**Background**

A builder of welding lines needs an overhead seventh-axis track that carries four inverted six-axis arc-welding arms. It will hang over two welding stations placed end to end, with two torches at each, so the floor stays free for fixtures and cranes. The builder makes 12 machines a year for its own customers. Controllers, welding sources and gas stand apart.

**Goals**

- Move each arm independently at up to 1.5 m/s, over at least 3.3 m with its neighbour parked.
- Reach at least 1.4 m from each arm's first axis to its wrist centre.
- Carry 10 kg at each tool flange, which follows ISO 9409-1-40-4-M6.
- Return each torch to a seam within 0.5 mm.
- Feed each torch from a 15 kg S300 wire spool (ISO 544).
- Cost under €300,000 a machine to build, without controllers and welding sources.

**Constraints**

- The building offers three hanging points in line, 5,860 mm apart. Each takes eight M20 bolts: two rows 186 mm apart along the line, at 1,300 and 1,700 mm across it.
- The bay is 13.5 m long. With the arms' own swing left out, the machine may be 2.3 m wide.
- Hung mass: 10.5 t at most.
- Supply: three-phase 220 V.
- Two shifts a day, indoors at 5 to 40 °C, among spatter, fume and grinding dust. Electrical enclosures to IP54.
- Functions that prevent collisions: performance level d (ISO 13849-1).
- If controls and brakes all fail at full speed, no arm's support may strike its neighbour or the end of travel metal to metal.
- A failed guide must not drop an arm.

---

**Four torches, two stations, one line of hangers**

The hanging points span 11,720 mm, so I take one 12 m beam under three cross girders. Letting all four carriages share the full length would put two cable carriers in each trough, where they would have to pass each other. I split the beam with stops in the middle instead. Each half has two carriages, one fed from the front and one from the rear, so no carrier meets another. The price is that no carriage crosses the middle. The first axes of the two inner arms stay 1,300 mm apart there, which their reach bridges.

An arm reaching sideways twists the beam, and an open rolled section is soft in twist. I weld a closed box of S355, 800 high and 480 wide over its 12 mm webs. Its second moment is about 2.9 × 10⁹ mm⁴. Two carriages of 575 kg, both taken at the middle of a 5,860 mm span, bend it 11,300 × 5,860³ / (48 × 210,000 × 2.9 × 10⁹) = 0.08 mm.

Welding pulls such a box out of line by far more than that. The rails and racks therefore sit on pads whose seats and shoulders are milled in line after stress relief. This needs a furnace and a floor mill, which I must buy in.

**Moving and stopping half a tonne**

Toothed belts driven from the beam's end would need one run for each carriage, side by side. A rack serves both carriages of a half, so I use bought ground racks, module 3, with a 30-tooth pinion of 45 mm pitch radius. A 2 kW servo at 4,800 rpm through 15 to 1 gives 320 rpm, or 1.5 m/s. Its 6.4 N m makes 6.4 × 15 / 0.045 = 2,130 N, about 2,000 N after losses. With the rotor counted, the carriage behaves like 657 kg, so it accelerates at 3 m/s². Peak thrust is held to 4,000 N, because 4,000 × 0.045 = 180 N m and the gearbox bears 200.

Four size 45 guide blocks, rated 77.6 kN each, carry 5.6 kN of weight. If one fails, two hooks reach 10 mm over the beam's bottom flange, 8 mm above it. The carriage can shift 6 mm sideways before a hook's back meets the flange, which still leaves 4 mm of hold.

The 8 N m brake gives 2,670 N, or 4.1 m/s². From full speed it needs 277 mm, plus 150 mm for its 0.1 s delay: 427 mm. The speed switch trips 476 mm before a fixed buffer, and the gap sensor acts at 1,000 mm between neighbours, who together need 854. The 49 and 146 mm left give sensors and controller 33 and 49 ms to react, which must be checked against their data before release.

If all that fails, a coasting carriage brings ½ × 657 × 1.5² = 740 J to a cellular buffer that takes 800 J at 50 kN. Two neighbours closing bring twice that, too much for one buffer. Each carries its own, and they meet face to face. The force stays at 50 kN, and 50 mm remain between the strikers with both buffers crushed. The long striker sees 50 kN × 150 mm on a 100 × 40 section, 281 MPa, against a yield of 345.

**An arm that hangs**

The links are 700 mm, then 800 mm with a 150 mm offset, starting 100 mm out from the first axis. That reaches 100 + 700 + √(800² + 150²) = 1,614 mm to the wrist centre.

- J1 turns about a plumb axis, so gravity asks nothing of its 350 N m. A 1 kW servo gives 3.2 × 130 = 416 N m before losses.
- J2 is the tight one. I estimate 705 N m with the arm stretched and 10 kg on the flange, against 720 rated from a 2 kW servo at 141 to 1.
- J3 needs roughly 250 N m by estimate, against 320.
- J4 and J5 carry the torch's own moment, about 18 N m, and 10 kg at 106 mm, another 10 N m, against 32 each.
- J6 sees a few newton metres of its 15.

Every arm reducer is a sealed bought unit with a crossed roller output bearing, so the castings need no bearing seats of their own. J5 and J6 are driven by belts, which lets their motors sit beside the axis.

At 48 arms a year the price aim rules out milling large hollow links from solid, and the number is too small for metal dies. Base, turret, upper arm and elbow are sand cast in iron, and the forearm in A356. Casting asks for draft, a core with openings to leave by, and machined seats. The upper arm's shell is 7 mm, with a web up to 20 mm thick round the J2 hub to bring sideways bending out to the side walls. The turret is 16 mm round its drum and 22 mm under the J2 seat, since a buffer stop bends it where no brake can slip. The wrist housing is small enough to mill from a block. Small covers are printed in nylon, and flat parts are sawn from bar or cut from plate.

**Cables past the girders**

Power, signals, welding current and gas reach each moving carriage through an energy chain of 350 mm bend radius. Laid on its side, its loop would take 800 mm beside the beam. Upright it fits a trough 320 mm wide and stands 800 mm high. A tow post on the carriage pulls the upper end.

The feeder and the S300 spool ride on the carriage, which keeps the wire's path short. Motor leads pass through the hollow J1, J4 and J5 units and loop freely past J2 and J3. The torch hose hangs outside, because its least bend of 200 mm does not fit in the links. It is too short for J1, J4 and J6 all wound to their ends at once, so programs must avoid that.

**Building and servicing it**

The beam is welded, relieved, milled and painted, and then takes girders, rails and racks. Guide blocks slide on and carriages are bolted up to them. Each track drive is built aside and lifted in from below, and slots allow ±2 mm to set the mesh. Arms are built joint by joint, bolted under their risers and plugged in through a 180 mm hand hole. A track drive comes out the same way it went in, once the spool case below it is off. A pump greases rack and blocks.

**Against the brief**

- Travel: met. 3,700 mm between buffers, 3,680 between the overtravel trips, against 3,300. Full speed is allowed on 2.2 m of it: the last 476 mm to the fixed buffer and the last metre to the neighbour's are held to 250 mm/s.
- Speed: met by calculation, 1.5 m/s. Rated thrust holds only to 0.94 m/s, and power limits it above that.
- Reach: met, 1,614 mm against 1,400.
- Payload: to be tested. J2 has only 2% in hand by estimate, and with the torch fitted J5 holds the 10 kg only up to about 35 mm beyond the flange. J2's load has to be worked out from weighed links, and its ratio raised if it passes 720 N m.
- Tool flange: met for the screws, the 25 mm centring bore, the pin and the 50 mm rim. The reducer's output needs a disc of 68 mm, which a tool that centres on the rim would not fit, so the rim stands 6 mm in front of it. The four output screws sit on that same 50 mm diameter. Their heads lie 1 mm below the disc's face and go in through four notches, which leave three quarters of the rim to centre on.
- Spool, supply and hanging points: met. The 330 × 112 mm case holds a 300 × 103 mm S300 spool, the servos run on the 310 V of rectified 220 V, and each girder foot has eight 22 mm holes, 186 mm by 1,300 and 1,700, at 5,860 mm pitch.
- Seam return: to be tested. Tooth play of 0.2 mm at nominal centres and 5 arcmin in the gearbox (0.07 mm) use over half the allowance before the arm adds its share. Setting the mesh and the seam sensor should recover some. From 5 to 40 °C the rack also grows 12 × 10⁻⁶ × 35 × 3,700 = 1.6 mm over the travel, so the sensor must find each seam before it is welded.
- Size: met. 12,080 mm of 13,500 over the girder feet and 2,000 mm of 2,300 wide. Turned outward, an end arm's wrist can reach 5,440 + 1,614 = 7,054 mm from the middle, past the bay's 6,750, so its controller needs a limit there.
- Mass: to be weighed. My budget is 8.2 t, but the sum of the pieces comes nearer 9.1 t. Both are inside 10.5.
- Performance level d: to be validated. The sensors are rated d or better, with self-testing outputs kept on separate tracks. The level of the whole chain, with one brake a carriage, has to be calculated. Arms whose reaches overlap also need safe zones in their controllers.
- IP54: to be tested. The junction box gasket is squeezed only 1 mm of its 4.
- Two shifts in dust and heat: to be tested. Reducers and guide blocks are sealed, but the rack lies open and depends on its grease.
- No metal contact: to be tested for a coasting carriage, missed for a driven one. A coasting carriage brings 740 of 800 J, but a motor that still pushes with its 2 kW, 1,330 N at full speed, adds at least 100 J over the 75 mm stroke, 840 in all. Such a stop can slip the arm's brakes and dent reducer bearings, so they must be inspected after it. Before release the buffers must be changed for ones that bear peak thrust too: 740 + 4,000 × 0.075 = 1,040 J at 50 kN, 4 J more for each millimetre of added stroke, and a tenth on top because the carriage is still to be weighed. Four stand in line in each half and share the 380 mm of travel to spare, so each may be at most 95 mm longer. Length alone is no sure cure: 180 mm of the same foam takes 1,440 J against the 1,408 it then needs, but two of them face to face make a column 360 mm long and 100 wide, which can bow aside before it is crushed. A wider, softer buffer has to be worked out from its maker's force curve.
- No dropped arm: the hooks' hold is met by geometry. Their strength is to be tested.
- Cost: not costed. Sand castings, plate weldments and catalogue drives serve it, but quotes must be summed against the €300,000.

Three weak spots remain. The turret works close to its fatigue limit when all drives peak together, and needs a strain test. A crack there would drop the arm, so its most stressed walls must be thickened before release; by how much has to be worked out, and the buffers must stop that weight too. The base's 180 mm recess is milled, not bored, and its scatter can exceed the 0.04 mm fit, so some will need fitting by hand until it is finish-bored, as it must be. The energy chain's loop passes close to a girder foot at the end of travel, to be checked on the first machine. Neither of the changes due before release is in the model yet: it still has the 800 J buffers and the turret walls not yet thickened.

design.py (build123d, millimetres) builds the pieces and their assembly, and ends with product, the parts list, where each made piece names the folder of its shop programs. Part 1 of 5:

FILE: design.py
"""Overhead seventh-axis track: one 12 m box beam, four carriages and four inverted six-axis welding arms."""

import math
from bisect import bisect
from collections import defaultdict, namedtuple
from functools import cache
from itertools import accumulate

from build123d import *


X, Y, Z = Vector(1, 0, 0), Vector(0, 1, 0), Vector(0, 0, 1)
UP = (Align.CENTER, Align.CENTER, Align.MIN)
DOWN = (Align.CENTER, Align.CENTER, Align.MAX)
BOTH = (-1, 1)

# ISO metric screws, class 12.9, all set with medium threadlocker: pitch, clearance hole, ISO 4762 head, key and counterbore
Metric = namedtuple("Metric", "pitch clear head key sink")
METRIC = {3: Metric(0.5, 3.4, 5.5, 2.5, 6.5), 4: Metric(0.7, 4.5, 7, 3, 8), 5: Metric(0.8, 5.5, 8.5, 4, 9.5), 6: Metric(1, 6.6, 10, 5, 11), 8: Metric(1.25, 9, 13, 6, 15),
          10: Metric(1.5, 11, 16, 8, 18), 12: Metric(1.75, 13.5, 18, 10, 20), 16: Metric(2, 17.5, 24, 14, 26), 20: Metric(2.5, 22, 30, 17, 33)}
LEAD_IN = 0.5  # chamfer at the mouth of every seat and the end of every spigot
EDGE_BREAK = 0.25  # on cut edges that a hand meets; those that no chamfer mill passes are dressed by hand before painting
PILOT_PLAY = 0.04  # a spigot is this much under its H7 seat, and twice this from 200 across
AIR = 0.4  # between the turning and the standing parts of a bought unit
DRAFT = 2
SPOT_FACE = 2  # under the screw heads on castings

# Beam. Heights count from its underside, x from its middle.
HALF_L, BEAM_H, BEAM_W, FLANGE_W = 6000, 800, 480, 520
BEAM_WALL = 12
END_T, MANHOLE = 20, (390, 230)
END_HOLES, END_HOLE_D = (330, 640), 22
DIAPHRAGM_T, DIAPHRAGM_PITCH, SNIPE = 10, 1000, 25
# Pads and cams are welded on in short lengths; their seats, shoulders and holes are milled in line once the beam is welded and stress-relieved
PAD_H, PAD_SHOULDER, RAIL_PAD_W, RACK_PAD_W, PAD_GAP = 40, 6, 70, 50, 5
CAM_W, CAM_H, CAM_Y, CAM_PITCH = 25, 20, -78, 56  # each switch runs under a row of cams, and trips where it loses them
OVERTRAVEL_LEAD, CAMS_A_ROW = 10, (5, 4)
SADDLE = (280, 900, 40)
GUSSET_T, GUSSET_TOE, GUSSET_FOOT, GUSSET_OUT = 12, 20, 380, 430
GUSSET_XS = (40, 120, 5820, 5900)

# Cross girders
GIRDER_XS = (-5860, 0, 5860)
GIRDER_L, GIRDER_W, GIRDER_WEB_H, GIRDER_WALL = 2000, 130, 520, 10
GIRDER_FOOT_W, GIRDER_BELLY_W, GIRDER_FOOT_T = 250, 360, 40
GIRDER_TOP_W, GIRDER_TOP_T = 150, 15
GIRDER_HOLE_D, GIRDER_HOLE_Y, GIRDER_HOLE_Z = 200, 390, 290
GIRDER_RIB_H, WIDE_RIB, NARROW_RIB = 465, 105, 50
WIDE_RIB_YS, NARROW_RIB_YS = (-210, 0, 210), (-750, 750)
GIRDER_Z = BEAM_H + 2 * SADDLE[2]
GIRDER_WEB_Z = GIRDER_Z + GIRDER_FOOT_T

# Profile rail guide, size 45 (ISO 12090-1)
RAIL_Y, RAIL_W, RAIL_H, RAIL_WAIST = 180, 45, 38, 33
RAIL_PITCH, RAIL_SCREWS, RAIL_SINK, PADS_A_RAIL = 105, 27, 17, 3
RAIL_L = RAIL_PITCH * RAIL_SCREWS
BLOCK_H, BLOCK_W, BLOCK_L, BLOCK_STEEL_L, BLOCK_GAP, BLOCK_HOLES_PITCH = 60, 86, 139, 97, 9.5, 60

# Catalogue rack and pinion, DIN 867 profile, hardened and ground to quality 6
MODULE, PRESSURE_ANGLE, BACKLASH = 3, 20, 0.1
TOOTH_PITCH = math.pi * MODULE
RACK_TEETH, RACK_SIDE, RACKS_A_HALF, RACK_SCREWS, RACK_SHIFT = 108, 29, 5, 8, 115
RACK_L = RACK_TEETH * TOOTH_PITCH
PINION_TEETH, PINION_W, PINION_L, PINION_HUB_D, PINION_BORE = 30, 32, 54, 56, 32
KEY_W, KEYWAY_TO = 10, 19.3  # DIN 6885 key 10 x 8
PINION_R = MODULE * PINION_TEETH / 2
RACK_Y = PINION_R - MODULE + RACK_SIDE / 2
RACK_SCREW_OFF, RACK_DOWEL, RACK_DOWEL_IN = 3.5, (8, 40), 34
FELT_TEETH, FELT_W, FELT_AXLE_D, FELT_X, FELT_LIFT = 18, 26, 12, 150, 26
END_WASHER_D, END_WASHER_T = 44, 6
TRACK_RATIO = 15  # 1.5 m/s at 4,800 rpm; the carriage has seven times the rotor's inertia

STOP_XS, STOP_BAR = (150, 5830), (60, 100, 340)
STOP_PAD, STOP_FOOT, STOP_HEEL = (200, 280, 30), (200, 190, 40), 45
BUFFER_D, BUFFER_H, BUFFER_STROKE, BUFFER_STUD, BUFFER_Z = 100, 100, 75, 18, -355
NEIGHBOUR_BUFFER_Z = -520  # neighbours meet buffer to buffer, so each takes its own carriage's energy

# Cable troughs and carriers
TROUGH_L, TROUGH_W, TROUGH_H, TROUGH_T, TROUGH_GAP = 800, 320, 260, 3, 4
TROUGH_Y, TROUGH_Z, TROUGH_FROM, TROUGHS_A_HALF = 600, 360, 200, 7
TROUGH_HOLE_PITCH = 200
BEND_R = 3
BRACKET_TUBE, BRACKET_FOOT = (60, 40, 5), (70, 160, 10)
BRACKET_L = TROUGH_Y + TROUGH_W / 2 - BEAM_W / 2 - BRACKET_FOOT[2]
CARRIER_W, CARRIER_H, CARRIER_R = 250, 100, 350
CARRIER_TOP = TROUGH_Z + TROUGH_T + 2 * CARRIER_R + CARRIER_H
LINK_L, LINK_LID, LINK_CHEEK, LINK_DISC_D, LINK_PIN_D = 120, 10, 18, 76, 30
STRAND_D, LANES, LANE_D = 50, 4, 20
CARRIER_SCREW_IN, CARRIER_SCREW_Y = 55, 80
Tow = namedtuple("Tow", "side post moving fixed buffers")  # x from the carriage of its post and of the carrier's two ends, and how many buffers in a row give way toward +x
FRONT_TOW, REAR_TOW = Tow(-1, 100, -60, -2105, 1), Tow(1, 0, -85, 1520, 3)
SOCKET = (110, 200, 90)

# Carriage. x counts from the arm's first axis.
STATIONS = (-5420, -795, 780, 5205)
CARRIAGE_X0, CARRIAGE_X1, CARRIAGE_W = -240, 460, 500
CARRIAGE_L, CARRIAGE_MID = CARRIAGE_X1 - CARRIAGE_X0, (CARRIAGE_X0 + CARRIAGE_X1) / 2
BLOCK_XS = (-150, 370)
DECK_T, DECK_STEP = 30, 6
DECK_SHOULDER_YS = (1 + BLOCK_W / 2 - RAIL_Y, RAIL_Y - BLOCK_W / 2)  # the rear blocks bear on their shoulder, and the front ones follow their rail
DECK_TOP = DECK_STEP - PAD_H - BLOCK_H
DECK_Z, SOLE_Z, SOLE_T = DECK_TOP - DECK_T, -370, 25
SOLE_TOP = SOLE_Z + SOLE_T
WALL_T, WALL_Y, WALL_IN, WALL_H = 12, 120, 10, DECK_Z - SOLE_TOP
RIB_XS = (-60, 60, 240)
SHELF, EAR = (-110, 270, -630), (-70, 70, 400)  # from x, to x, out to y
CABLE_HOLE_D, CABLE_WAY_D, CABLE_HOLE_Z = 60, 150, -240
STRIKER_W, STRIKER_T, LONG_STRIKER_T = 100, 20, 40
HOOK_L, HOOK_W, HOOK_BACK, HOOK_THROAT, HOOK_NOSE = 60, 35, 19, 40, (20, 44)
CAM_L = (STOP_XS[1] - STOP_XS[0] - STOP_BAR[0] - CARRIAGE_L - 2 * (BUFFER_H + STRIKER_T + OVERTRAVEL_LEAD)) / CAMS_A_ROW[0]
DRIVE_X, DRIVE_PLATE, DRIVE_SLOTS, DRIVE_SHIFT, DRIVE_HOLE_D = 300, (220, 160, 15), (180, 110), 4, 110
SWITCH_GAP = 4  # in an enable zone of 1 to 8
SWITCH, SWITCH_FOOT = (30, 30, -DECK_TOP - CAM_H - SWITCH_GAP), (70, 30, 10)
DECK_PORT_AT, DECK_PORT_D = (-35, -50), 20
GAP_SENSOR, GAP_SENSOR_DOWN = (70, 40, 30), 80
RISER_TUBE, RISER_HEAD, RISER_FOOT, RISER_CORNER, RISER_Z = (260, 260, 10), (300, 400, 24), (280, 330, 24), 25, -900  # a stock square tube that fits the vise
RISER_PAD, RISER_PAD_Y, DOWEL = (200, 60, 24), 178, (10, 24)
RISER_L = SOLE_Z - RISER_PAD[2] - RISER_HEAD[2] - RISER_Z - RISER_FOOT[2]
HAND_HOLE_D, HAND_HOLE_Z, HAND_COVER_D, HAND_COVER_T = 180, 185, 230, 3
CONNECTOR, CONNECTOR_FOOT, CONNECTOR_UP = (120, 60, 44), (154, 30, 5), 30  # either half of the arm's connector, size 24B
BOX_W, BOX_D, BOX_H, BOX_Y, BOX_T, BOX_LIP, HOOD_T = 176, 170, 530, -310, 3, 32, 2
CLINCH_HOLE_D, CLINCH_NUT = 6.4, (8.7, 2.5)
BOX_INLET_Y, GROMMET_D = 100, 68
GROMMET_LIP, EARTH_GROMMET_LIP, GASKET_W, GASKET_T, FILTER_MAT = 2.5, 1, 9, 4, (110, 80, 8)
VENT, VENT_ZS = (90, 8), (130, 155, 180, 400, 425, 450)
BOARD, BOARD_Z, STANDOFF_H, STANDOFF_STUD = (100, 70, 1.6), 430, 10, 3
SUPPLY_PLUG, SENSOR_PLUGS, BOARD_HOLE_D = (0, -25), [(26, 12), (4, 12), (-22, 12)], 3.2
TERMINALS, TERMINALS_Z, TERMINAL_COUNT = (8, 70, 100), 290, 14
PUMP_AT, PUMP, RESERVOIR = (190, -520), (120, 150, 280), (120, 245)
FEEDER_AT, FEEDER = (240, -170), (100, 170, 370)
SPOOL_AT, SPOOL_D, SPOOL_W, SPOOL_DOWN, WIRE_DOWN, SPOOL_NOZZLE_D = (240, 170), 330, 112, 225, 120, 20  # case of an S300 spool (ISO 544)
POST_Y, POST_TUBE, TOW_ARM_TUBE, TOW_FOOT, TOW_FOOT_Y, TOW_HEAD_T = 800, (50, 50, 4), (50, 100, 4), (120, 130, 20), 325, 10
POST_CABLE_X, CABLE_PITCH, TIE_W, TIE_T, TIE_ZS = 35, 24, 7.6, 1.5, (-130, 230, 590)
# The cables turn down close behind the carrier, clear of the girder when the buffer is crushed, and reach the post one above the other
CABLE_TURN, CABLE_DROP, CABLE_TO_POST, CABLE_STAGGER = 95, 130, 440, 40
EARTH_LUG, EARTH_AT = (12, 20), (-36, -150)
POST_Z0, POST_Z1 = SOLE_Z - TOW_FOOT[2] - TOW_ARM_TUBE[1], CARRIER_TOP - CARRIER_H - TOW_HEAD_T
TOW_ARM_L = POST_Y - POST_TUBE[1] / 2 - TOW_FOOT_Y + TOW_FOOT[1] / 2 - WALL_IN

# The cables that pass the junction box's sealing grommets: place, seen from inside, and diameter
SENSOR_LEAD_D, SENSOR_LANES, SENSOR_ENTRY = 5, [(3, 2), (0, -3), (-3, 2)], (-20, -9)
FLOOR_ENTRY = {"W1.1": (-12, -12, LANE_D), "W1.2": (-12, 12, LANE_D), "W1.3": (12, -12, LANE_D), "W7": (12, 12, 8)}
BACK_ENTRY = {"W3": (18, -10, 13), "W4.1": (-12, 12, LANE_D), "W4.2": (12, 12, LANE_D), "W8": (6, -24, 6), "W11": (-6, -24, 5),
              **{f"W9.{n}": (SENSOR_ENTRY[0] + x, SENSOR_ENTRY[1] + z, SENSOR_LEAD_D) for n, (x, z) in enumerate(SENSOR_LANES, 1)}}
# Where each motor's lead lies in the arm's harness, and the harness in the first axis
HARNESS, HARNESS_AT = {"J1": (-11, 8), "J2": (-9, -11.5), "J3": (0, 5.5), "J4": (-7, -1), "J5": (7, -1), "J6": (0, -6)}, (5, 2)

# Servo motors with brake and absolute encoder
Servo = namedtuple("Servo", "side flange circle screws m pilot shaft shaft_l key length cap bearing socket lead kg")
BIG_SERVO = Servo(110, 10, 130, 4, 8, 95, 22, 45, 6, 150, 26, (25, 47, 12), 18, 13, 6.5)  # 6005 bearings; hybrid lead with phases of 1.5 mm2
MID_SERVO = Servo(80, 8, 90, 4, 6, 70, 19, 35, 6, 140, 24, (20, 42, 12), 15, 11, 3.6)  # 6004; 1 mm2
SMALL_SERVO = Servo(40, 6, 46, 2, 4, 30, 8, 25, 3, 110, 20, (10, 22, 6), 12, 8, 0.8)  # 61900; 0.34 mm2, with an M12 plug
SERVO_PILOT_H, BRAKE_L = 2.5, 30
SOCKET_TURNS = {"Track": 180, "J1": 180, "J2": 180, "J3": 0, "J4": 180, "J5": 180, "J6": 0}

# Sealed reducers with their own output bearings. z counts from the flange's seat toward the output.
Reducer = namedtuple("Reducer", "pilot back flange flange_t circle screws m out out_z out_circle out_screws out_m bore offset servo bearing seal kg")
J1_REDUCER = Reducer(220, 20, 252, 16, 236, 8, 8, 180, 48, 150, 6, 12, 42, 66, MID_SERVO, (180, 206, 13), (180, 200, 8), 15)  # crossed rollers RA18013, 25 kN, 50 kN static
J2_REDUCER = Reducer(160, 30, 190, 18, 175, 16, 8, 136, 48, 100, 8, 12, 0, 0, BIG_SERVO, (100, 150, 20), (136, 150, 8), 10)  # RB10020, 33 and 51 kN
J3_REDUCER = Reducer(134, 26, 160, 16, 147, 16, 6, 112, 45, 84, 8, 10, 0, 0, MID_SERVO, (80, 120, 16), (112, 125, 7), 6.5)  # RB8016, 30 and 42 kN
J4_REDUCER = Reducer(120, 36, 142, 12, 131, 6, 5, 100, 32, 64, 6, 6, 26, 35, SMALL_SERVO, (100, 116, 8), (100, 110, 3), 3.6)  # RA10008, 7 and 14 kN
WRIST_REDUCER = Reducer(74, 25, 95, 8, 84, 6, 4, 62, 19, 50, 4, 5, 21, 0, None, (40, 65, 10), (62, 70, 4), 1.3)  # RB4010, 8 and 11 kN
HOLLOW_SHAFT_D, HOLLOW_SHAFT_KEY = 30, 4
BEARING_DENSITY = 6e-6  # kg a mm3 of its outline
RECESS = 3  # depth to which an output sits in the link that it drives
PIN_D, PIN_H, PIN_LAND, PIN_FLANK = 6, 6, 1, 30  # diamond pin of a reducer's output: the spigot centres the link, and the pin's two lands only clock it
GEARBOX_SIDE, GEARBOX_FLANGE, GEARBOX_D, GEARBOX_L, GEARBOX_PILOT, GEARBOX_NOSE, GEARBOX_CIRCLE, GEARBOX_SHOULDER = 120, 14, 112, 160, 90, 40, 136, 44

# Wrist belts, HTD 3M
BELT_PITCH, BELT_W, BELT_BACK, BELT_LAND, BELT_TOOTH = 3, 9, 0.8, 0.38, 1.15
SMALL_TEETH, LARGE_TEETH, J5_BELT_TEETH, J6_BELT_TEETH = 24, 48, 232, 85
J5_CENTRES, J6_CENTRES = 293.8, 72.6
PULLEY_HUB, PULLEY_RIM, PULLEY_L, PULLEY_OFF = 8, 1, 20, 5
BELT_MID = (PULLEY_HUB + PULLEY_L) / 2
MOTOR_PLATE, MOTOR_PLATE_SLOTS, BELT_SHIFT = (42, 84, 5), 70, 3

# Arm. Each link has its own frame, drawn upright: z from the base up, x forward, y along J2.
SHOULDER_OUT, SHOULDER_UP, UPPER_ARM_L, ELBOW_OFFSET, FOREARM_L, WRIST_L = 100, 450, 700, 150, 800, 106
POSE = {"J1": -50, "J2": 27, "J3": 18, "J4": -15, "J5": 131, "J6": 64}
LIMITS = {"J1": (-170, 170), "J2": (-90, 145), "J3": (-205, 65), "J4": (-190, 190), "J5": (-140, 140), "J6": (-360, 360)}
IRON_WALL, CAST_COVER_WALL, COVER_WALL, COVER_SEAT = 7, 4, 3, 6

BASE_SIDE, BASE_CORNER, BASE_FOOT_T, BASE_H, BASE_BOLTS = 280, 60, 25, 150, 210
BASE_D0, BASE_D1, BASE_WALL, BASE_ROOF = 254, 214, 12, 122
BASE_BORE = 40
BATTERY, BATTERY_X = (26, 52, 36), 42
J1_SEAT_Z = BASE_H - RECESS + J1_REDUCER.out_z

DISC_D, DISC_T, DISC_CROWN = 264, 42, 8
DRUM_Z, DRUM_L, DRUM_W, DRUM_Y0, DRUM_Y1, DRUM_RIM, DRUM_EDGE = 465, 316, 240, -85, 22, 19, 14
DRUM_WALL, DRUM_FLOOR = 16, 22  # round the drum and under the J2 seat; with the neck they carry the whole arm sideways when a carriage meets its buffer
J2_SEAT_Y = 27
# The neck is fuller on the upper arm's side of the cable port, which leaves a sound wall beside it
NECK = [(220, 30, 116, -56, 56, 3, 0), (255, 28, 126, -60, 52, 3, 0), (300, 18, 160, -68, 40, (5, 3), 0), (350, 4, 190, -72, 18, 3, 0), (420, 0, 200, -72, 12, 3, 0)]
NECK_ROOM = [(252, 46, 104, -42, 34, 3, 0), (300, 38, 138, -48, 16, 3, 0), (350, 30, 166, -50, -4, 3, -14), (385, 28, 172, -50, -10, 3, -20)]
NECK_PORT_D, NECK_PORT_Z, DRUM_PORT_Y = 50, 284, -32
J1_WINDOW, J1_WINDOW_X, J1_WINDOW_DEPTH = (130, 86, 11), -44, 58
TURRET_COVER_H, TURRET_COVER_R = 83, 45

UPPER_ARM = [(-105, 80, 155, -105, 105, 4, 0), (10, 80, 157, -104, 104, 4, 0), (110, 80, 172, -84, 84, 4, 0), (220, 86, 203, -68, 68, 4, 0), (350, 106, 220, -60, 60, 4, 0),
             (480, 115, 212, -62, 62, 4, 0), (600, 119, 194, -78, 78, 4, 0), (690, 120, 190, -94, 94, 4, 0), (795, 120, 190, -95, 95, 4, 0)]
UPPER_ARM_ENDS = dict(start=(105, "y"), end=(95, "y"))
J3_SEAT_Y = 70
Hub = namedtuple("Hub", "z face cap reducer")  # its place along the upper arm, and the y of the output's face and of the cap's seat
HUBS = (Hub(0, J2_SEAT_Y + J2_REDUCER.out_z, 170, J2_REDUCER), Hub(UPPER_ARM_L, J3_SEAT_Y + J3_REDUCER.out_z, 197, J3_REDUCER))
HUB_D, HUB_WALL, HUB_MOUTH, HUB_RIM, CAP_H, CAP_R = 164, 20, 128, 22, 16, 12
HUB_WEB_RISE, HUB_WEB_R, HUB_WEB_TOE_R = 5, 140, 320  # a thick web round the J2 hub carries the arm's sideways bending out to the side walls, and tapers into the shell
ARM_PORT_D, ARM_PORT_ZS = 50, (270, 470)

ELBOW = [(-100, -94, 196, -63, 63, 3.5, 0), (5, -94, 208, -63, 63, 3.5, 0), (60, -72, 217, -63, 63, 3.5, 0), (125, -6, 221, -65, 65, 3, 0), (185, 58, 221, -68, 68, 2.3, 0), (215, 82, 218, -68, 68, 2, 0)]
ELBOW_ENDS = dict(start=(95, "z"))
J4_SEAT_X, NOSE_D, NOSE_L = 225, 150, 36
ELBOW_COVER_Y, ELBOW_COVER_D, ELBOW_COVER_H, ELBOW_COVER_R, ELBOW_MOUTH = -68, 146, 38, 24, 114
ELBOW_PORT_AT, ELBOW_PORT_LEAN = (-84, 0, -30), 30  # in the heel, which faces the shoulder in the middle of J3's range
HOSE_BOSS_AT, HOSE_BOSS_D = (197, 80, ELBOW_OFFSET), 44

ADAPTER_X, ADAPTER_D, ADAPTER_COLLAR, SPIGOT_D, SPIGOT_L, ADAPTER_BORE = J4_SEAT_X + J4_REDUCER.out_z - RECESS, 144, 14, 92, 8, 25
FOREARM_X, CUFF_D, CUFF_L = ADAPTER_X + ADAPTER_COLLAR, 112, 48
CUFF_FLANGE_T, CUFF_CIRCLE, CUFF_NECK_D, CUFF_NECK_L, CUFF_DOWEL = 12, 128, 109, 10, (6, 20)
FOREARM = [(300, -53, 53, -53, 53, 2, 0), (370, -50, 58, -51, 51, 2.2, 0), (440, -45, 80, -54, 54, 3, 0), (500, -38, 91, -56, 56, 3.5, 0), (540, -26, 91, -56, 56, 3.5, 0),
           (640, 52, 91, -56, 56, 3.5, 0), (700, 64, 91, -56, 56, 3.5, 0), (770, 73, 91, -49, 49, 3.5, 0)]
FOREARM_ROOM = [(296, -42, 42, -42, 42, 2, 0), (370, -44, 52, -45, 45, 2.2, 0), (440, -39, 72, -48, 48, 3, 0), (500, -31, 81, -49, 49, 3.5, 0), (540, -18, 81, -49, 49, 3.5, 0), (610, 42, 80, -46, 46, 3.5, 0)]
J5_SEAT_Y, BLADE_Y1, BLADE_X0, BLADE_W = 69, 95, 436, 106
J5_MOTOR_X, J5_WINDOW_D, J6_LEAD_X, WRIST_PORT_D = FOREARM_L - J5_CENTRES, 58, 570, 24
BELT_COVER_H, BELT_COVER_R = 46, 30

J5_FACE_Y, WRIST_Y0, WRIST_FLOOR_Y, WRIST_LID_T = J5_SEAT_Y - WRIST_REDUCER.out_z, -48, 38, 2
TOOL_FLANGE_D, TOOL_FLANGE_T, TOOL_RIM, TOOL_PILOT, TOOL_PILOT_L = 68, 21, (50, 6), 25, 7  # ISO 9409-1-40-4-M6; the output screws go in through notches in the rim
J6_SEAT_X, J6_MOTOR_X, J6_WINDOW_D = WRIST_L - TOOL_FLANGE_T + RECESS - WRIST_REDUCER.out_z, 10, 32
WRIST = [(-44, -50, 42), (J6_SEAT_X, -50, 2), (J6_SEAT_X, 54, 10), (56, 104, 16), (J6_MOTOR_X, 104, 6), (J6_MOTOR_X, 38, 12), (-44, 38, 34)]
WRIST_POCKET = [(-35, -41, 33), (43, -41, 11), (43, 96, 11), (17, 96, 11), (17, 30, 6), (-35, 30, 26)]

# Slit linings of the cable ways (hole, bore, length), which in the arm grip their leads, and the bung of a window at a motor's socket
WALL_SLEEVE, DECK_SLEEVE, NECK_SLEEVE, ARM_SLEEVE = (GROMMET_D, CABLE_HOLE_D, 18), (DECK_PORT_D, 12.5, DECK_T), (NECK_PORT_D, 40, 20), (ARM_PORT_D, 22, 26)
ELBOW_SLEEVE, WRIST_SLEEVE, BUNG, SQUEEZE = (ARM_PORT_D, 22, 46), (WRIST_PORT_D, SMALL_SERVO.lead, 14), (ARM_PORT_D, 0, 20), 1
ARM_SLEEVE_YS, NECK_SLEEVE_X = (96, 118), 30
# Tubes (seat, length) that keep the leads off the turning bores of J1, J4 and J5
J1_GUARD, J4_GUARD, J5_GUARD, GUARD_WALL, GUARD_RIM = (BASE_BORE, 98), (ADAPTER_BORE, 90), (20, 84), 1.3, (2, 2.5)

# Torch
MOUNT_D, MOUNT_L, MOUNT_END, MOUNT_SPIGOT_L, LUG, LUG_X = 76, 150, 215, 4, (58, 58), 185
HOLDER_L, HOLDER_W, HOLDER_T, HOLDER_PAIR, HOLDER_ANGLE, TORCH_ANGLE = 222, 50, 12, 34, 24, 42
TORCH_HEAD = [(-300, -88, 30), (-300, 24, 20), (-20, 24, 6), (-20, -24, 6), (-150, -88, 60)]
TORCH_HEAD_W, TORCH_MOTOR_D, NECK_D, NECK_L, NOZZLE_L, STICK_OUT = 56, 96, 28, 540, 95, 15
HOSE_D, HOSE_R, INLET_D, INLET_X = 22, 200, 32, -350  # the torch's hose, its least bend, and its ferrule in line with the neck
HOSE_GUIDE_H, HOSE_GUIDE_FOOT, HOSE_GUIDE_STEM, HOSE_RING_D = 170, 8, 16, 76
SEAM_L = 1200
SENSOR, SENSOR_X, SENSOR_OFF, SENSOR_ANGLE = (50, 50, 195), 465, -42, 31

# Holes. A plane's z points out of the piece; sink is the depth of a counterbore, cored the size that casting or cutting leaves.
Holes = namedtuple("Holes", "kind d depth plane points m sink cored", defaults=([(0, 0)], 0, 0, 0))


def facing(origin, z=Z, x=None):
    return Plane(origin, x_dir=x or (Y if abs(z.X) > 0.9 else X), z_dir=z)


def level(z):
    return Plane.XY.offset(z)


def under(z):
    """A face that looks down; its y runs against the piece's."""
    return facing((0, 0, z), -Z)


def circle(d, count, start=0.0):
    return [(d / 2 * math.cos(a), d / 2 * math.sin(a)) for a in (math.radians(start + 360 * k / count) for k in range(count))]


def corners(dx, dy, x=0, y=0):
    return [(x + i * dx / 2, y + j * dy / 2) for i in BOTH for j in BOTH]


def row(pitch, count, y=0):
    return [((k - (count - 1) / 2) * pitch, y) for k in range(count)]


def tapped(m, depth, plane, points):
    return Holes("tap", m, depth, plane, points, m)


def clear(m, depth, plane, points, sink=0):
    return Holes("drill", METRIC[m].clear, depth, plane, points, m, sink)


def seat(d, depth, plane, cored=0):
    return Holes("seat", d, depth, plane, cored=cored)


def case_points(unit):
    return circle(unit.circle, unit.screws, 180 / unit.screws)


def output_points(unit):
    return circle(unit.out_circle, unit.out_screws, 0 if unit.servo else 22.5)


def pin_point(unit):
    return circle(unit.out_circle, 1, 180 / unit.out_screws if unit.servo else 157.5)


def servo_points(servo):
    return circle(servo.circle, servo.screws, 45)


def case_holes(unit, plane, depth, cored=0):
    """The bore and the threads that take a reducer's case."""
    return [seat(unit.pilot, depth, plane, cored), tapped(unit.m, 2.5 * unit.m + 1, plane, case_points(unit))]


def output_holes(unit, face, wall, sink):
    """The screw holes, recess and dowel hole that take a reducer's output; face is the output's own face."""
    inward = Plane(face.origin, x_dir=face.x_dir, z_dir=-face.z_dir)
    return [clear(unit.out_m, wall, face.offset(wall), output_points(unit), sink), seat(unit.out, RECESS, inward.offset(RECESS)),
            Holes("ream", PIN_D, PIN_H + 2, inward, [(x, -y) for x, y in pin_point(unit)])]


def rim_points(length, width, inset):
    """Four screws on the round ends of an oval cover."""
    return [(x + math.copysign((length - width) / 2, x), y) for x, y in circle(width - 2 * inset, 4, 45)]


# Where each reducer sits in the link that holds its case, and where its output meets the other link
J1_SEAT, J1_FACE = facing((0, 0, J1_SEAT_Z), -Z, -X), facing((0, 0, BASE_H - RECESS), -Z, -X)
J2_SEAT, J2_FACE = facing((SHOULDER_OUT, J2_SEAT_Y, SHOULDER_UP), Y, -X), facing((0, HUBS[0].face, 0), Y)
J3_SEAT, J3_FACE = facing((0, J3_SEAT_Y, 0), Y), facing((0, HUBS[1].face, UPPER_ARM_L), Y)
J4_SEAT, J4_FACE = facing((J4_SEAT_X, 0, ELBOW_OFFSET), X, Z), facing((ADAPTER_X + RECESS, 0, 0), X, Z)
J5_SEAT, J5_FACE = facing((FOREARM_L, J5_SEAT_Y, 0), -Y), facing((0, J5_FACE_Y, 0), -Y)
J6_SEAT, J6_FACE = facing((J6_SEAT_X, 0, 0), X, Y), facing((J6_SEAT_X + WRIST_REDUCER.out_z, 0, 0), X, Z)
J5_PLATE, J6_PLATE = facing((J5_MOTOR_X, BLADE_Y1, 0), Y), facing((J6_MOTOR_X - MOTOR_PLATE[2], 0, J6_CENTRES), X, -Z)
FOREARM_WINDOW, ELBOW_WINDOW = facing((462, -37, 0), -Y), facing((92, -56, 135), -Y)  # fingers reach the sockets of the J5 and J4 motors through these
HOSE_BOSS, CUFF_FACE = facing(HOSE_BOSS_AT, Y), facing((FOREARM_X, 0, 0), -X, Z)
GEARBOX_BACK = facing((0, 0, -GEARBOX_L), -Z, (X + Y).normalized())  # the motor stands askew, which leaves the gearbox's screws free
ELBOW_PORT = facing(ELBOW_PORT_AT, -Z.rotate(Axis.Y, ELBOW_PORT_LEAN), Y)
DRUM_PORT, WRIST_PORT = facing((SHOULDER_OUT, DRUM_PORT_Y, DRUM_Z + DRUM_L / 2)), facing((WRIST[0][0], 0, 0), -X)
EARTH_BARREL = facing((0, EARTH_LUG[1], 3.5), Y)
TURRET_COVER_SEAT = facing((SHOULDER_OUT, DRUM_Y0, DRUM_Z), -Y, Z)
CAP_SEATS = [facing((0, hub.cap, hub.z), Y) for hub in HUBS]
ELBOW_COVER_SEAT = facing((0, ELBOW_COVER_Y, 0), -Y)
BLADE_L = FOREARM_L + BLADE_W / 2 - BLADE_X0
BELT_COVER_SEAT = facing((BLADE_X0 + BLADE_L / 2, BLADE_Y1, 0), Y)

Cover = namedtuple("Cover", "length width height radius m points niche wall draft", defaults=(9, COVER_WALL, 0))
TURRET_COVER = Cover(DRUM_L - 6, DRUM_W - 6, TURRET_COVER_H, TURRET_COVER_R, 5, rim_points(DRUM_L, DRUM_W, 12), 14, CAST_COVER_WALL, DRAFT)
HUB_CAP = Cover(HUB_D - 2, HUB_D - 2, CAP_H, CAP_R, 4, rim_points(HUB_D, HUB_D, 10))
ELBOW_COVER = Cover(ELBOW_COVER_D, ELBOW_COVER_D, ELBOW_COVER_H, ELBOW_COVER_R, 4, rim_points(ELBOW_COVER_D, ELBOW_COVER_D, 8))
BELT_COVER = Cover(BLADE_L - 2, BLADE_W - 2, BELT_COVER_H, BELT_COVER_R, 4, corners(140, BLADE_W - 16) + row(BLADE_L - 16, 2), 12, CAST_COVER_WALL, DRAFT)

STOP_POINTS = corners(150, 150)
SADDLE_POINTS = corners(200, 660) + corners(200, 820)
TROUGH_POINTS = [(s * (TROUGH_L / 2 - 15), s * 138) for s in BOTH]
CARRIER_POINTS = [(0, s * CARRIER_SCREW_Y) for s in BOTH]
BLOCK_POINTS = [p for x in BLOCK_XS for s in BOTH for p in corners(BLOCK_HOLES_PITCH, BLOCK_HOLES_PITCH, x, s * RAIL_Y)]
RISER_POINTS, RISER_DOWEL_POINT = row(75, 3), [(38, 0)]
BOX_POINTS = corners(124, 70, 0, -115)
PUMP_POINTS, FEEDER_POINTS, TOW_POINTS, SWITCH_POINTS = [(0, s * 88) for s in BOTH], corners(130, 130), corners(90, 90), row(54, 2)
GAP_SENSOR_POINTS, CONNECTOR_POINTS, HOSE_GUIDE_POINTS = row(54, 2), row(138, 2), row(29, 2)
CUFF_POINTS, CUFF_DOWEL_POINT = circle(CUFF_CIRCLE, 6), circle(CUFF_CIRCLE, 1, 90)
HOOK_POINTS = row(32, 2)
BOARD_POINTS = corners(BOARD[0] - 10, BOARD[1] - 10)
BASE_POINTS, DOWEL_POINTS, BATTERY_POINTS = corners(BASE_BOLTS, BASE_BOLTS), [(122, 68), (-122, -68)], [(0, s * 33) for s in BOTH]
HAND_POINTS = circle((HAND_HOLE_D + HAND_COVER_D) / 2, 4, 45)
PLATE_POINTS = [(0, s * MOTOR_PLATE_SLOTS / 2) for s in BOTH]
TOOL_POINTS, TOOL_PIN_POINT = circle(40, 4, 45), circle(40, 1)


def shifted(points, x, y):
    return [(u + x, v + y) for u, v in points]


BEAM_WEB_HOLES = [tapped(6, BEAM_WALL, level(BEAM_WALL), [(0, 0)])]  # earth screw
STOP_PAD_HOLES = [tapped(16, STOP_PAD[2], level(STOP_PAD[2]), STOP_POINTS)]
RAIL_HOLES = [clear(12, RAIL_H, level(RAIL_H), row(RAIL_PITCH, RAIL_SCREWS), RAIL_SINK)]
RAIL_PAD_HOLES = [tapped(12, 24, level(PAD_H), row(RAIL_PITCH, RAIL_SCREWS // PADS_A_RAIL))]
RACK_HOLES = [clear(8, RACK_SIDE, level(RACK_SIDE), row(RACK_L / RACK_SCREWS, RACK_SCREWS, -RACK_SCREW_OFF), 9),
              Holes("ream", RACK_DOWEL[0], RACK_SIDE, level(RACK_SIDE), row(RACK_L - 2 * RACK_DOWEL_IN, 2, -RACK_SCREW_OFF))]
RACK_PAD_HOLES = [tapped(8, 22, level(PAD_H), RACK_HOLES[0].points), Holes("ream", RACK_DOWEL[0], 14, level(PAD_H), RACK_HOLES[1].points)]
BLOCK_HOLES = [tapped(10, 13, level(BLOCK_H), corners(BLOCK_HOLES_PITCH, BLOCK_HOLES_PITCH))]
SADDLE_HOLES = [tapped(20, SADDLE[2], level(SADDLE[2]), SADDLE_POINTS)]
GIRDER_SOLE_HOLES = [clear(20, SADDLE[2], level(SADDLE[2]), SADDLE_POINTS)]
GIRDER_FOOT_HOLES = [clear(20, GIRDER_FOOT_T, level(GIRDER_FOOT_T), SADDLE_POINTS),
                     clear(20, GIRDER_FOOT_T, level(GIRDER_FOOT_T), corners(186, 1300) + corners(186, 1700))]  # to the building's steelwork
BRACKET_HOLES = [tapped(5, BRACKET_TUBE[2], facing((0, BRACKET_TUBE[1] / 2, BRACKET_L - TROUGH_W / 2), Y), [(x - math.copysign(TROUGH_L / 2, x), y) for x, y in TROUGH_POINTS])]
TROUGH_HOLES = [clear(5, TROUGH_T, level(TROUGH_T), TROUGH_POINTS), clear(8, TROUGH_T, level(TROUGH_T), [p for _, y in CARRIER_POINTS for p in row(TROUGH_HOLE_PITCH, 4, y)])]
STOP_FOOT_HOLES = [clear(16, STOP_FOOT[2], level(STOP_FOOT[2]), STOP_POINTS)]
STOP_BAR_HOLES = [tapped(16, 28, facing((STOP_BAR[0] / 2, 0, -BUFFER_Z - STOP_PAD[2] - STOP_FOOT[2]), X), [(0, 0)])]
DECK_HOLES = [clear(10, DECK_T, under(0), BLOCK_POINTS),
              tapped(10, DECK_T, level(DECK_T), corners(*DRIVE_SLOTS, DRIVE_X)),
              tapped(10, DECK_T, level(DECK_T), [(FELT_X, PINION_R - MODULE * FELT_TEETH / 2)]),
              tapped(6, 16, level(DECK_T), [p for y, _ in row(CAM_PITCH, 2) for p in shifted(SWITCH_POINTS, CARRIAGE_MID, CAM_Y + y)]),
              Holes("drill", DECK_PORT_D, DECK_T, level(DECK_T), [DECK_PORT_AT]),
              *(tapped(10, 24, facing((CARRIAGE_MID, s * CARRIAGE_W / 2, DECK_T / 2), Y * s), HOOK_POINTS) for s in BOTH)]
SOLE_HOLES = [tapped(6, SOLE_T, level(SOLE_T), [*shifted(BOX_POINTS, 0, BOX_Y), EARTH_AT]),
              tapped(8, SOLE_T, level(SOLE_T), shifted(PUMP_POINTS, *PUMP_AT) + shifted(FEEDER_POINTS, *FEEDER_AT) + shifted(FEEDER_POINTS, *SPOOL_AT)),
              tapped(10, SOLE_T, level(SOLE_T), [p for tow in (FRONT_TOW, REAR_TOW) for p in shifted(TOW_POINTS, tow.post, tow.side * TOW_FOOT_Y)])]
LONG_STRIKER_L = DECK_TOP - NEIGHBOUR_BUFFER_Z + STRIKER_W / 2
GAP_SENSOR_SEAT = facing((STRIKER_W / 2, LONG_STRIKER_L / 2 - GAP_SENSOR_DOWN, LONG_STRIKER_T / 2), X)
LONG_STRIKER_HOLES = [tapped(16, LONG_STRIKER_T, level(LONG_STRIKER_T), [(0, (STRIKER_W - LONG_STRIKER_L) / 2)]), tapped(5, 15, GAP_SENSOR_SEAT, GAP_SENSOR_POINTS)]
GAP_SENSOR_HOLES = [clear(5, GAP_SENSOR[2], level(GAP_SENSOR[2]), GAP_SENSOR_POINTS)]
HOOK_HOLES = [clear(10, HOOK_W, level(HOOK_W), shifted(HOOK_POINTS, 0, DECK_T / 2))]
DRIVE_PLATE_HOLES = [seat(GEARBOX_PILOT, DRIVE_PLATE[2], under(0), GEARBOX_PILOT - 4), tapped(8, DRIVE_PLATE[2], under(0), circle(GEARBOX_CIRCLE, 4, 45))]
GEARBOX_HOLES = [clear(8, GEARBOX_FLANGE, under(-GEARBOX_FLANGE), circle(GEARBOX_CIRCLE, 4, 45)), tapped(BIG_SERVO.m, GEARBOX_FLANGE, GEARBOX_BACK, servo_points(BIG_SERVO))]
GEARBOX_SHAFT_HOLES = [tapped(12, 28, level(GEARBOX_SHOULDER + PINION_L - 1), [(0, 0)])]
SWITCH_HOLES = [clear(6, SWITCH_FOOT[2], level(SWITCH_FOOT[2]), SWITCH_POINTS)]
RISER_PAD_HOLES = [tapped(16, RISER_PAD[2], level(RISER_PAD[2]), RISER_POINTS), Holes("ream", DOWEL[0], DOWEL[1] / 2 + 1, level(RISER_PAD[2]), RISER_DOWEL_POINT)]
RISER_HEAD_HOLES = [clear(16, RISER_HEAD[2], under(0), [p for s in BOTH for p in shifted(RISER_POINTS, 0, s * RISER_PAD_Y)]),
                    Holes("ream", DOWEL[0], DOWEL[1] / 2, level(RISER_HEAD[2]), [p for s in BOTH for p in shifted(RISER_DOWEL_POINT, 0, s * RISER_PAD_Y)])]
HAND_COVER_SEAT = facing((-RISER_TUBE[0] / 2, 0, HAND_HOLE_Z), -X)
CONNECTOR_SEAT = facing((RISER_TUBE[0] / 2 - RISER_TUBE[2], 0, HAND_HOLE_Z + CONNECTOR_UP), -X)
RISER_TUBE_HOLES = [Holes("port", HAND_HOLE_D, RISER_TUBE[2], HAND_COVER_SEAT), tapped(6, RISER_TUBE[2], HAND_COVER_SEAT, HAND_POINTS), tapped(6, RISER_TUBE[2], CONNECTOR_SEAT, CONNECTOR_POINTS)]
CONNECTOR_HOLES = [clear(6, CONNECTOR_FOOT[2], level(CONNECTOR_FOOT[2]), CONNECTOR_POINTS)]
RISER_FOOT_HOLES = [tapped(16, RISER_FOOT[2], under(0), BASE_POINTS), Holes("ream", 10, 13, under(0), DOWEL_POINTS)]
HAND_COVER_HOLES = [clear(6, HAND_COVER_T, level(HAND_COVER_T), HAND_POINTS)]
BOARD_SEAT, TERMINALS_SEAT = (facing((0, -BOX_T, z), -Y) for z in (BOARD_Z, TERMINALS_Z))
TERMINAL_HOLES = [clear(5, 2, level(2), row(140, 2))]
HOOD_POINTS = corners(120, BOX_H - 2 * BOX_LIP + 18, 0, BOX_H / 2)
CHASSIS_HOLES = [clear(6, BOX_T, level(BOX_T), BOX_POINTS), tapped(3, BOX_T, BOARD_SEAT, BOARD_POINTS), Holes("drill", CLINCH_HOLE_D, BOX_T, facing((0, -BOX_D, 0), -Y), HOOD_POINTS),
                 Holes("drill", CLINCH_HOLE_D, BOX_T, TERMINALS_SEAT, TERMINAL_HOLES[0].points),
                 Holes("port", GROMMET_D, BOX_T, level(BOX_T), [(0, -BOX_INLET_Y)]), Holes("port", GROMMET_D, BOX_T, facing((0, -BOX_T, CABLE_HOLE_Z - SOLE_TOP), -Y))]
CLINCH_NUT_HOLES = [tapped(5, BOX_T + CLINCH_NUT[1] - AIR / 2, level(-AIR / 2), [(0, 0)])]
HOOD_HOLES = [clear(5, HOOD_T, facing((0, -BOX_D - HOOD_T, 0), -Y), HOOD_POINTS)]
PUMP_HOLES, FEEDER_HOLES = [clear(8, 8, level(8), PUMP_POINTS)], [clear(8, 8, under(-8), FEEDER_POINTS)]
TOW_FOOT_HOLES = [clear(10, TOW_FOOT[2], under(0), TOW_POINTS)]
END_LINK_HOLES = [tapped(8, LINK_LID, under(0), CARRIER_POINTS), Holes("port", LANE_D, LINK_LID, facing((LINK_L / 2, 0, CARRIER_H / 2), X), row(STRAND_D, LANES))]
SOCKET_HOLES = [tapped(8, 12, under(0), CARRIER_POINTS)]
BASE_HOLES = [*output_holes(J1_REDUCER, J1_FACE, BASE_H - RECESS - BASE_ROOF, SPOT_FACE), clear(16, BASE_FOOT_T, level(BASE_FOOT_T), BASE_POINTS, SPOT_FACE), Holes("ream", 10, 12, under(0), [(x, -y) for x, y in DOWEL_POINTS]),
              Holes("port", BASE_BORE, BASE_H - RECESS - BASE_ROOF, level(BASE_H - RECESS)), tapped(5, BASE_H - RECESS - BASE_ROOF, level(BASE_H - RECESS), shifted(BATTERY_POINTS, BATTERY_X, 0))]
BATTERY_HOLES = [clear(5, 4, level(4), BATTERY_POINTS)]
TURRET_HOLES = [*case_holes(J1_REDUCER, J1_SEAT, J1_REDUCER.back + 1), *case_holes(J2_REDUCER, J2_SEAT, J2_REDUCER.back, J2_REDUCER.pilot - 8),
                tapped(TURRET_COVER.m, 13, TURRET_COVER_SEAT, TURRET_COVER.points),
                Holes("port", ARM_PORT_D, DRUM_WALL + 5, DRUM_PORT)]
HUB_HOLES = [output_holes(hub.reducer, face, HUB_WALL, SPOT_FACE) for hub, face in zip(HUBS, (J2_FACE, J3_FACE))]
HUB_CLAMP_HOLES = [clear(6, HUB_WALL, holes[0].plane, corners(48, 24)) for holes in HUB_HOLES]  # the casting is screwed down through these for milling
UPPER_ARM_HOLES = [*HUB_HOLES[0], *HUB_HOLES[1], *HUB_CLAMP_HOLES, *(tapped(HUB_CAP.m, 11, plane, HUB_CAP.points) for plane in CAP_SEATS)]
ELBOW_HOLES = [*case_holes(J3_REDUCER, J3_SEAT, J3_REDUCER.back, J3_REDUCER.pilot - 8), *case_holes(J4_REDUCER, J4_SEAT, NOSE_L, J4_REDUCER.pilot - 8),
               tapped(ELBOW_COVER.m, 11, ELBOW_COVER_SEAT, ELBOW_COVER.points), tapped(6, 15, HOSE_BOSS, HOSE_GUIDE_POINTS)]
HOSE_GUIDE_HOLES = [clear(6, HOSE_GUIDE_FOOT, level(HOSE_GUIDE_FOOT), HOSE_GUIDE_POINTS)]

ADAPTER_HOLES = [*output_holes(J4_REDUCER, level(RECESS), ADAPTER_COLLAR + SPIGOT_L - RECESS, 4),
                 tapped(6, ADAPTER_COLLAR, level(ADAPTER_COLLAR), CUFF_POINTS), Holes("ream", CUFF_DOWEL[0], CUFF_DOWEL[1] / 2, level(ADAPTER_COLLAR), CUFF_DOWEL_POINT)]
CUFF_HOLES = [clear(6, CUFF_FLANGE_T, facing((FOREARM_X + CUFF_FLANGE_T, 0, 0), X, Z), CUFF_POINTS), Holes("ream", CUFF_DOWEL[0], CUFF_FLANGE_T, CUFF_FACE, [(x, -y) for x, y in CUFF_DOWEL_POINT])]
FOREARM_HOLES = [*CUFF_HOLES, seat(SPIGOT_D, SPIGOT_L + 1, CUFF_FACE, SPIGOT_D - 12), *case_holes(WRIST_REDUCER, J5_SEAT, BLADE_Y1 - J5_SEAT_Y),
                 Holes("port", J5_WINDOW_D, 22, J5_PLATE, cored=J5_WINDOW_D - 8), tapped(4, 11, J5_PLATE, PLATE_POINTS), tapped(BELT_COVER.m, 11, BELT_COVER_SEAT, BELT_COVER.points),
                 Holes("drill", 16, 24, J5_PLATE, [(J6_LEAD_X - J5_MOTOR_X, 0)])]
WRIST_LID_SEAT = facing((0, WRIST_Y0, 0), -Y)
WRIST_LID_POINTS = [(55, -42), (53, 66), (-39.5, -3)]
WRIST_HOLES = [*output_holes(WRIST_REDUCER, J5_FACE, J5_FACE_Y - WRIST_FLOOR_Y, 0), *case_holes(WRIST_REDUCER, J6_SEAT, WRIST_REDUCER.back + 5),
               Holes("drill", J5_GUARD[0], J5_FACE_Y - WRIST_FLOOR_Y, facing((0, J5_FACE_Y, 0), Y)), Holes("port", J6_WINDOW_D, 9, facing((J6_MOTOR_X, 0, J6_CENTRES), -X)),
               tapped(4, WRIST_POCKET[3][0] - J6_MOTOR_X, facing((J6_MOTOR_X, 0, J6_CENTRES), -X, Z), PLATE_POINTS), Holes("port", WRIST_PORT_D, 14, WRIST_PORT), tapped(4, 11, WRIST_LID_SEAT, WRIST_LID_POINTS)]
WRIST_LID_HOLES = [clear(4, WRIST_LID_T, level(WRIST_LID_T), WRIST_LID_POINTS)]
MOTOR_PLATE_HOLES = [seat(SMALL_SERVO.pilot, MOTOR_PLATE[2], under(0), SMALL_SERVO.pilot - 2), tapped(SMALL_SERVO.m, MOTOR_PLATE[2], under(0), servo_points(SMALL_SERVO))]
TOOL_FLANGE_HOLES = [*output_holes(WRIST_REDUCER, level(RECESS), TOOL_FLANGE_T - RECESS, 6 + TOOL_RIM[1]), tapped(6, TOOL_FLANGE_T - RECESS, level(TOOL_FLANGE_T), TOOL_POINTS),
                     Holes("ream", PIN_D, TOOL_FLANGE_T - RECESS, level(TOOL_FLANGE_T), TOOL_PIN_POINT), seat(TOOL_PILOT, TOOL_PILOT_L, level(TOOL_FLANGE_T)),
                     Holes("port", J5_GUARD[0], TOOL_FLANGE_T, level(TOOL_FLANGE_T))]
MOUNT_HOLES = [clear(6, MOUNT_END, facing((MOUNT_END, 0, 0), X, Z), TOOL_POINTS, MOUNT_END - 110), tapped(8, 15, facing((LUG_X, -LUG[1] / 2, 0), -Y), circle(HOLDER_PAIR, 2, HOLDER_ANGLE))]
HOLDER_HOLES = [clear(8, HOLDER_T, level(HOLDER_T), row(HOLDER_PAIR, 2)), clear(8, HOLDER_T, level(HOLDER_T), shifted(row(HOLDER_PAIR, 2), HOLDER_L, 0))]
TORCH_HOLES = [tapped(8, 15, facing((0, -LUG[1] / 2, 0), -Y), circle(HOLDER_PAIR, 2, TORCH_ANGLE))]
SENSOR_HOLES = [tapped(6, SENSOR[1] / 2 - NECK_D / 2 + 1, facing((0, -SENSOR[1] / 2, 0), -Y), [(0, 0)])]


# Lofted bodies


def section(x, y0, y1, z0, z1, n, mid, slope, side):
    """The outline across X at x: y0 to y1 wide at height mid, z0 to z1 high. n: 2 an ellipse, 3 full, 6 nearly square; (above, below) if they differ. Both halves lean in from mid by slope, the draft."""
    y, half, edges = (y0 + y1) / 2, (y1 - y0) / 2, []
    for high, power in zip((z1 - mid, z0 - mid), n if isinstance(n, tuple) else (n, n)):
        if abs(high) < 1e-6:
            edges.append(Edge.make_line((x, y1, mid), (x, y0, mid)))
            continue
        lean = min(slope * abs(high), 0.6 * half)
        turns = [k * math.pi / 400 for k in range(401)]
        rise = [abs(math.sin(t)) ** (2 / power) if 0 < k < 400 else 0 for k, t in enumerate(turns)]
        fine = [Vector(x, y + (half - lean * r) * math.copysign(abs(math.cos(t)) ** (2 / power), math.cos(t)), mid + high * r) for t, r in zip(turns, rise)]
        run = [0, *accumulate((b - a).length for a, b in zip(fine, fine[1:]))]
        spots = [(bisect(run, s := run[-1] * k / 12) - 1, s) for k in range(1, 12)]
        points = [fine[0], *(fine[i] + (fine[i + 1] - fine[i]) * ((s - run[i]) / (run[i + 1] - run[i])) for i, s in spots), fine[-1]]
        ways = [Vector(0, -lean, way * high).normalized() * (run[-1] / 12) for way in (1, -1)]
        edges.append(Edge.make_spline(points, ways, parameters=list(range(13)), scale=False))
    return Wire([edges[side < 0], Edge.make_line((x, y0, mid), (x, y1, mid))] if side else edges)


def rounded(s, depth, how):
    """Rows that close the end s over depth: a "dome", a barrel about "y" or "z" (which narrows at its tip, for draft), or "flat" with an edge of that radius."""
    x, y0, y1, z0, z1, n, mid = s
    y, out = (y0 + y1) / 2, []
    for f in (0.12, 0.2, 0.3, 0.4, 0.5, 0.6, 0.7, 0.8, 0.87, 0.93, 0.97, 0.99, 1):
        fy, fz = {"dome": (f, f), "y": (1, f), "z": (f, 1 - (1 - f) ** 4 * 1.3), "flat": (1, 1)}[how]
        edge = abs(depth) * (1 - f) * (how == "flat")
        out.append((x + depth * (1 - math.sqrt(1 - f * f)), y + (y0 - y) * fy + edge, y + (y1 - y) * fy - edge, mid + (z0 - mid) * fz + edge, mid + (z1 - mid) * fz - edge, n, mid))
    return out


def even(rows):
    """Rows at even steps, on curves that pass through the given ones and never overshoot them: a loft through uneven sections bulges."""
    flat = [(*r[:5], *(r[5] if isinstance(r[5], tuple) else (r[5], r[5])), r[6]) for r in rows]
    steps = [math.hypot(b[0] - a[0], max(abs(v - u) for u, v in zip(a[1:5], b[1:5]))) for a, b in zip(flat, flat[1:])]
    rates = [[(v - u) / h for u, v in zip(a, b)] for a, b, h in zip(flat, flat[1:], steps)]
    slopes = [rates[0], *([2 * p * q / (p + q) if p * q > 0 else 0 for p, q in zip(a, b)] for a, b in zip(rates, rates[1:])), rates[-1]]
    out, count = [], min(max(round(sum(steps) / 15), 20), 40)
    for i in range(count):
        s, k = i * sum(steps) / (count - 1), 0
        while k < len(steps) - 1 and s > steps[k]:
            s, k = s - steps[k], k + 1
        t, h = s / steps[k], steps[k]
        r = [(1 + 2 * t) * (1 - t) ** 2 * a + t * (1 - t) ** 2 * h * p + t * t * (3 - 2 * t) * b + t * t * (t - 1) * h * q for a, b, p, q in zip(flat[k], flat[k + 1], slopes[k], slopes[k + 1])]
        out.append((*r[:5], (r[5], r[6]), r[7]))
    return out


def laid(rows, wall, start, end, past):
    rows = [(*r[:5], r[5] if len(r) > 5 else 2.5, r[6] if len(r) > 6 else (r[3] + r[4]) / 2) for r in rows]
    if wall:
        slope = lambda k, i: (rows[min(k + 1, len(rows) - 1)][i] - rows[max(k - 1, 0)][i]) / (rows[min(k + 1, len(rows) - 1)][0] - rows[max(k - 1, 0)][0])
        rows = [(r[0], *(r[i] + wall * math.hypot(1, slope(k, i)) * (1 if i % 2 else -1) for i in range(1, 5)), *r[5:]) for k, r in enumerate(rows)]
    for way, how in ((1, start), (-1, end)):
        first, rest = (rows[0], rows[1:]) if way > 0 else (rows[-1], rows[-2::-1])
        first = (first[0] + way * (wall if how else -past * bool(wall)), *first[1:])
        rows = ((rounded(first, way * max(how[0] - wall, 1), how[1]) if how else [first]) + rest)[::way]
    return even(rows)


def body(rows, wall=0.0, start=None, end=None, side=0, past=1.0, draft=1.5, at=Plane.XY):
    """A smooth solid along X through rows (x, y0, y1, z0, z1, n, mid); n and mid may be left off; mid = z0 (a flat bottom) is for solid bodies with square or dome ends only.
    start, end: (depth, "dome", "y", "z" or "flat") closes that end inside the first or last x, round or with an edge radius, and the next row lies further in than depth; None cuts it square and leaves it open.
    With wall: the room inside, which runs past an open end. side: 1 or -1 gives only what lies above or below mid; a room then reaches 1 past it, so that a half shell is the one less the other. at: where X, Y and Z lie."""
    rows = [(*r[:6], r[6] - side * bool(wall)) for r in laid(rows, wall, start, end, past)]
    near = [(rows[max(k - 1, 0)], rows[min(k + 1, len(rows) - 1)]) for k in range(len(rows))]
    steep = [min(math.hypot(1, max(abs(b[1] - a[1]), abs(b[2] - a[2])) / (b[0] - a[0])), 4) for a, b in near]
    return Solid.make_loft([at * section(*r, math.tan(math.radians(draft)) * s, side) for r, s in zip(rows, steep)])


# Sketches and features that many pieces use

ALONG_NECK = Plane((0, 0, 0), x_dir=Z, z_dir=Y)  # rows run up, across is forward
ALONG_ARM = Plane((0, 0, 0), x_dir=Z, z_dir=-X)  # rows run up, across is along J2
ALONG_ELBOW = Plane((0, 0, 0), x_dir=X, z_dir=-Y)  # rows run forward, across is up


def outline(points, plane=Plane.XY):
    """A polygon of corners (x, y) or (x, y, radius)."""
    with BuildSketch(plane) as sketch:
        flat = [p[:2] for p in points]
        area = sum(a[0] * b[1] - a[1] * b[0] for a, b in zip(flat, flat[1:] + flat[:1]))
        Polygon(*(flat if area > 0 else flat[::-1]), align=None)
        for x, y, radius in (p for p in points if len(p) > 2):
            fillet(sketch.vertices().sort_by_distance((x, y, 0))[0], radius)
    return sketch.sketch


def oval(length, width, plane=Plane.XY):
    with BuildSketch(plane) as sketch:
        if length > width:
            SlotOverall(length, width)
        else:
            Circle(width / 2)
    return sketch.sketch


def boss(plane, d, length, draft=0):
    """A round boss or core that ends on the plane with diameter d and reaches back by length, widening by its draft."""
    root = plane.offset(-length)
    return Solid.make_cone(d / 2 + length * math.tan(math.radians(draft)), d / 2, length, root) if draft else Solid.make_cylinder(d / 2, length, root)


def drill(table):
    """Cuts a table of holes into the piece that is being built."""
    for holes in table:
        with Locations(holes.plane), Locations(*holes.points):
            Cylinder(holes.d / 2, holes.depth, align=DOWN, mode=Mode.SUBTRACT)
            if holes.sink:
                Cylinder(METRIC[holes.m].sink / 2, holes.sink, align=DOWN, mode=Mode.SUBTRACT)
            if holes.kind == "seat":
                Cone(holes.d / 2, holes.d / 2 + LEAD_IN, LEAD_IN, align=DOWN, mode=Mode.SUBTRACT)


def break_edges(part, but=()):
    """Breaks the cut edges and corners of the plate or tube that is being built."""
    upright = part.edges().filter_by(Axis.Z) - part.faces().filter_by(GeomType.CYLINDER).edges()
    chamfer([edge for edge in part.faces().filter_by(Plane.XY).edges() + upright if edge not in but], EDGE_BREAK)


def break_rims(part, *seats):
    """Breaks the free outer edge of the machined face on each of these planes."""
    faces = [part.faces().filter_by(plane).filter_by(lambda face: plane.contains(face.center(), 1e-3)).sort_by(SortBy.AREA)[-1] for plane in seats]
    chamfer([edge for face in faces for edge in face.outer_wire().edges() if edge.geom_type in (GeomType.LINE, GeomType.CIRCLE)], EDGE_BREAK)


def flat_bar(length, width, thickness, holes=(), corner=0, opening=0, dressed=True):
    with BuildPart() as bar:
        with BuildSketch() as plan:
            Rectangle(length, width)
            if corner:
                fillet(plan.vertices(), corner)
            if opening:
                Circle(opening / 2, mode=Mode.SUBTRACT)
        extrude(amount=thickness)
        if dressed:
            break_edges(bar)
        drill(holes)
    return bar.part


def hollow_section(size, length, holes=()):
    """EN 10219 tube, along z."""
    width, height, wall = size
    with BuildPart() as tube:
        with BuildSketch():
            RectangleRounded(width, height, 2 * wall)
            RectangleRounded(width - 2 * wall, height - 2 * wall, wall, mode=Mode.SUBTRACT)
        extrude(amount=length)
        break_edges(tube)
        drill(holes)
    return tube.part
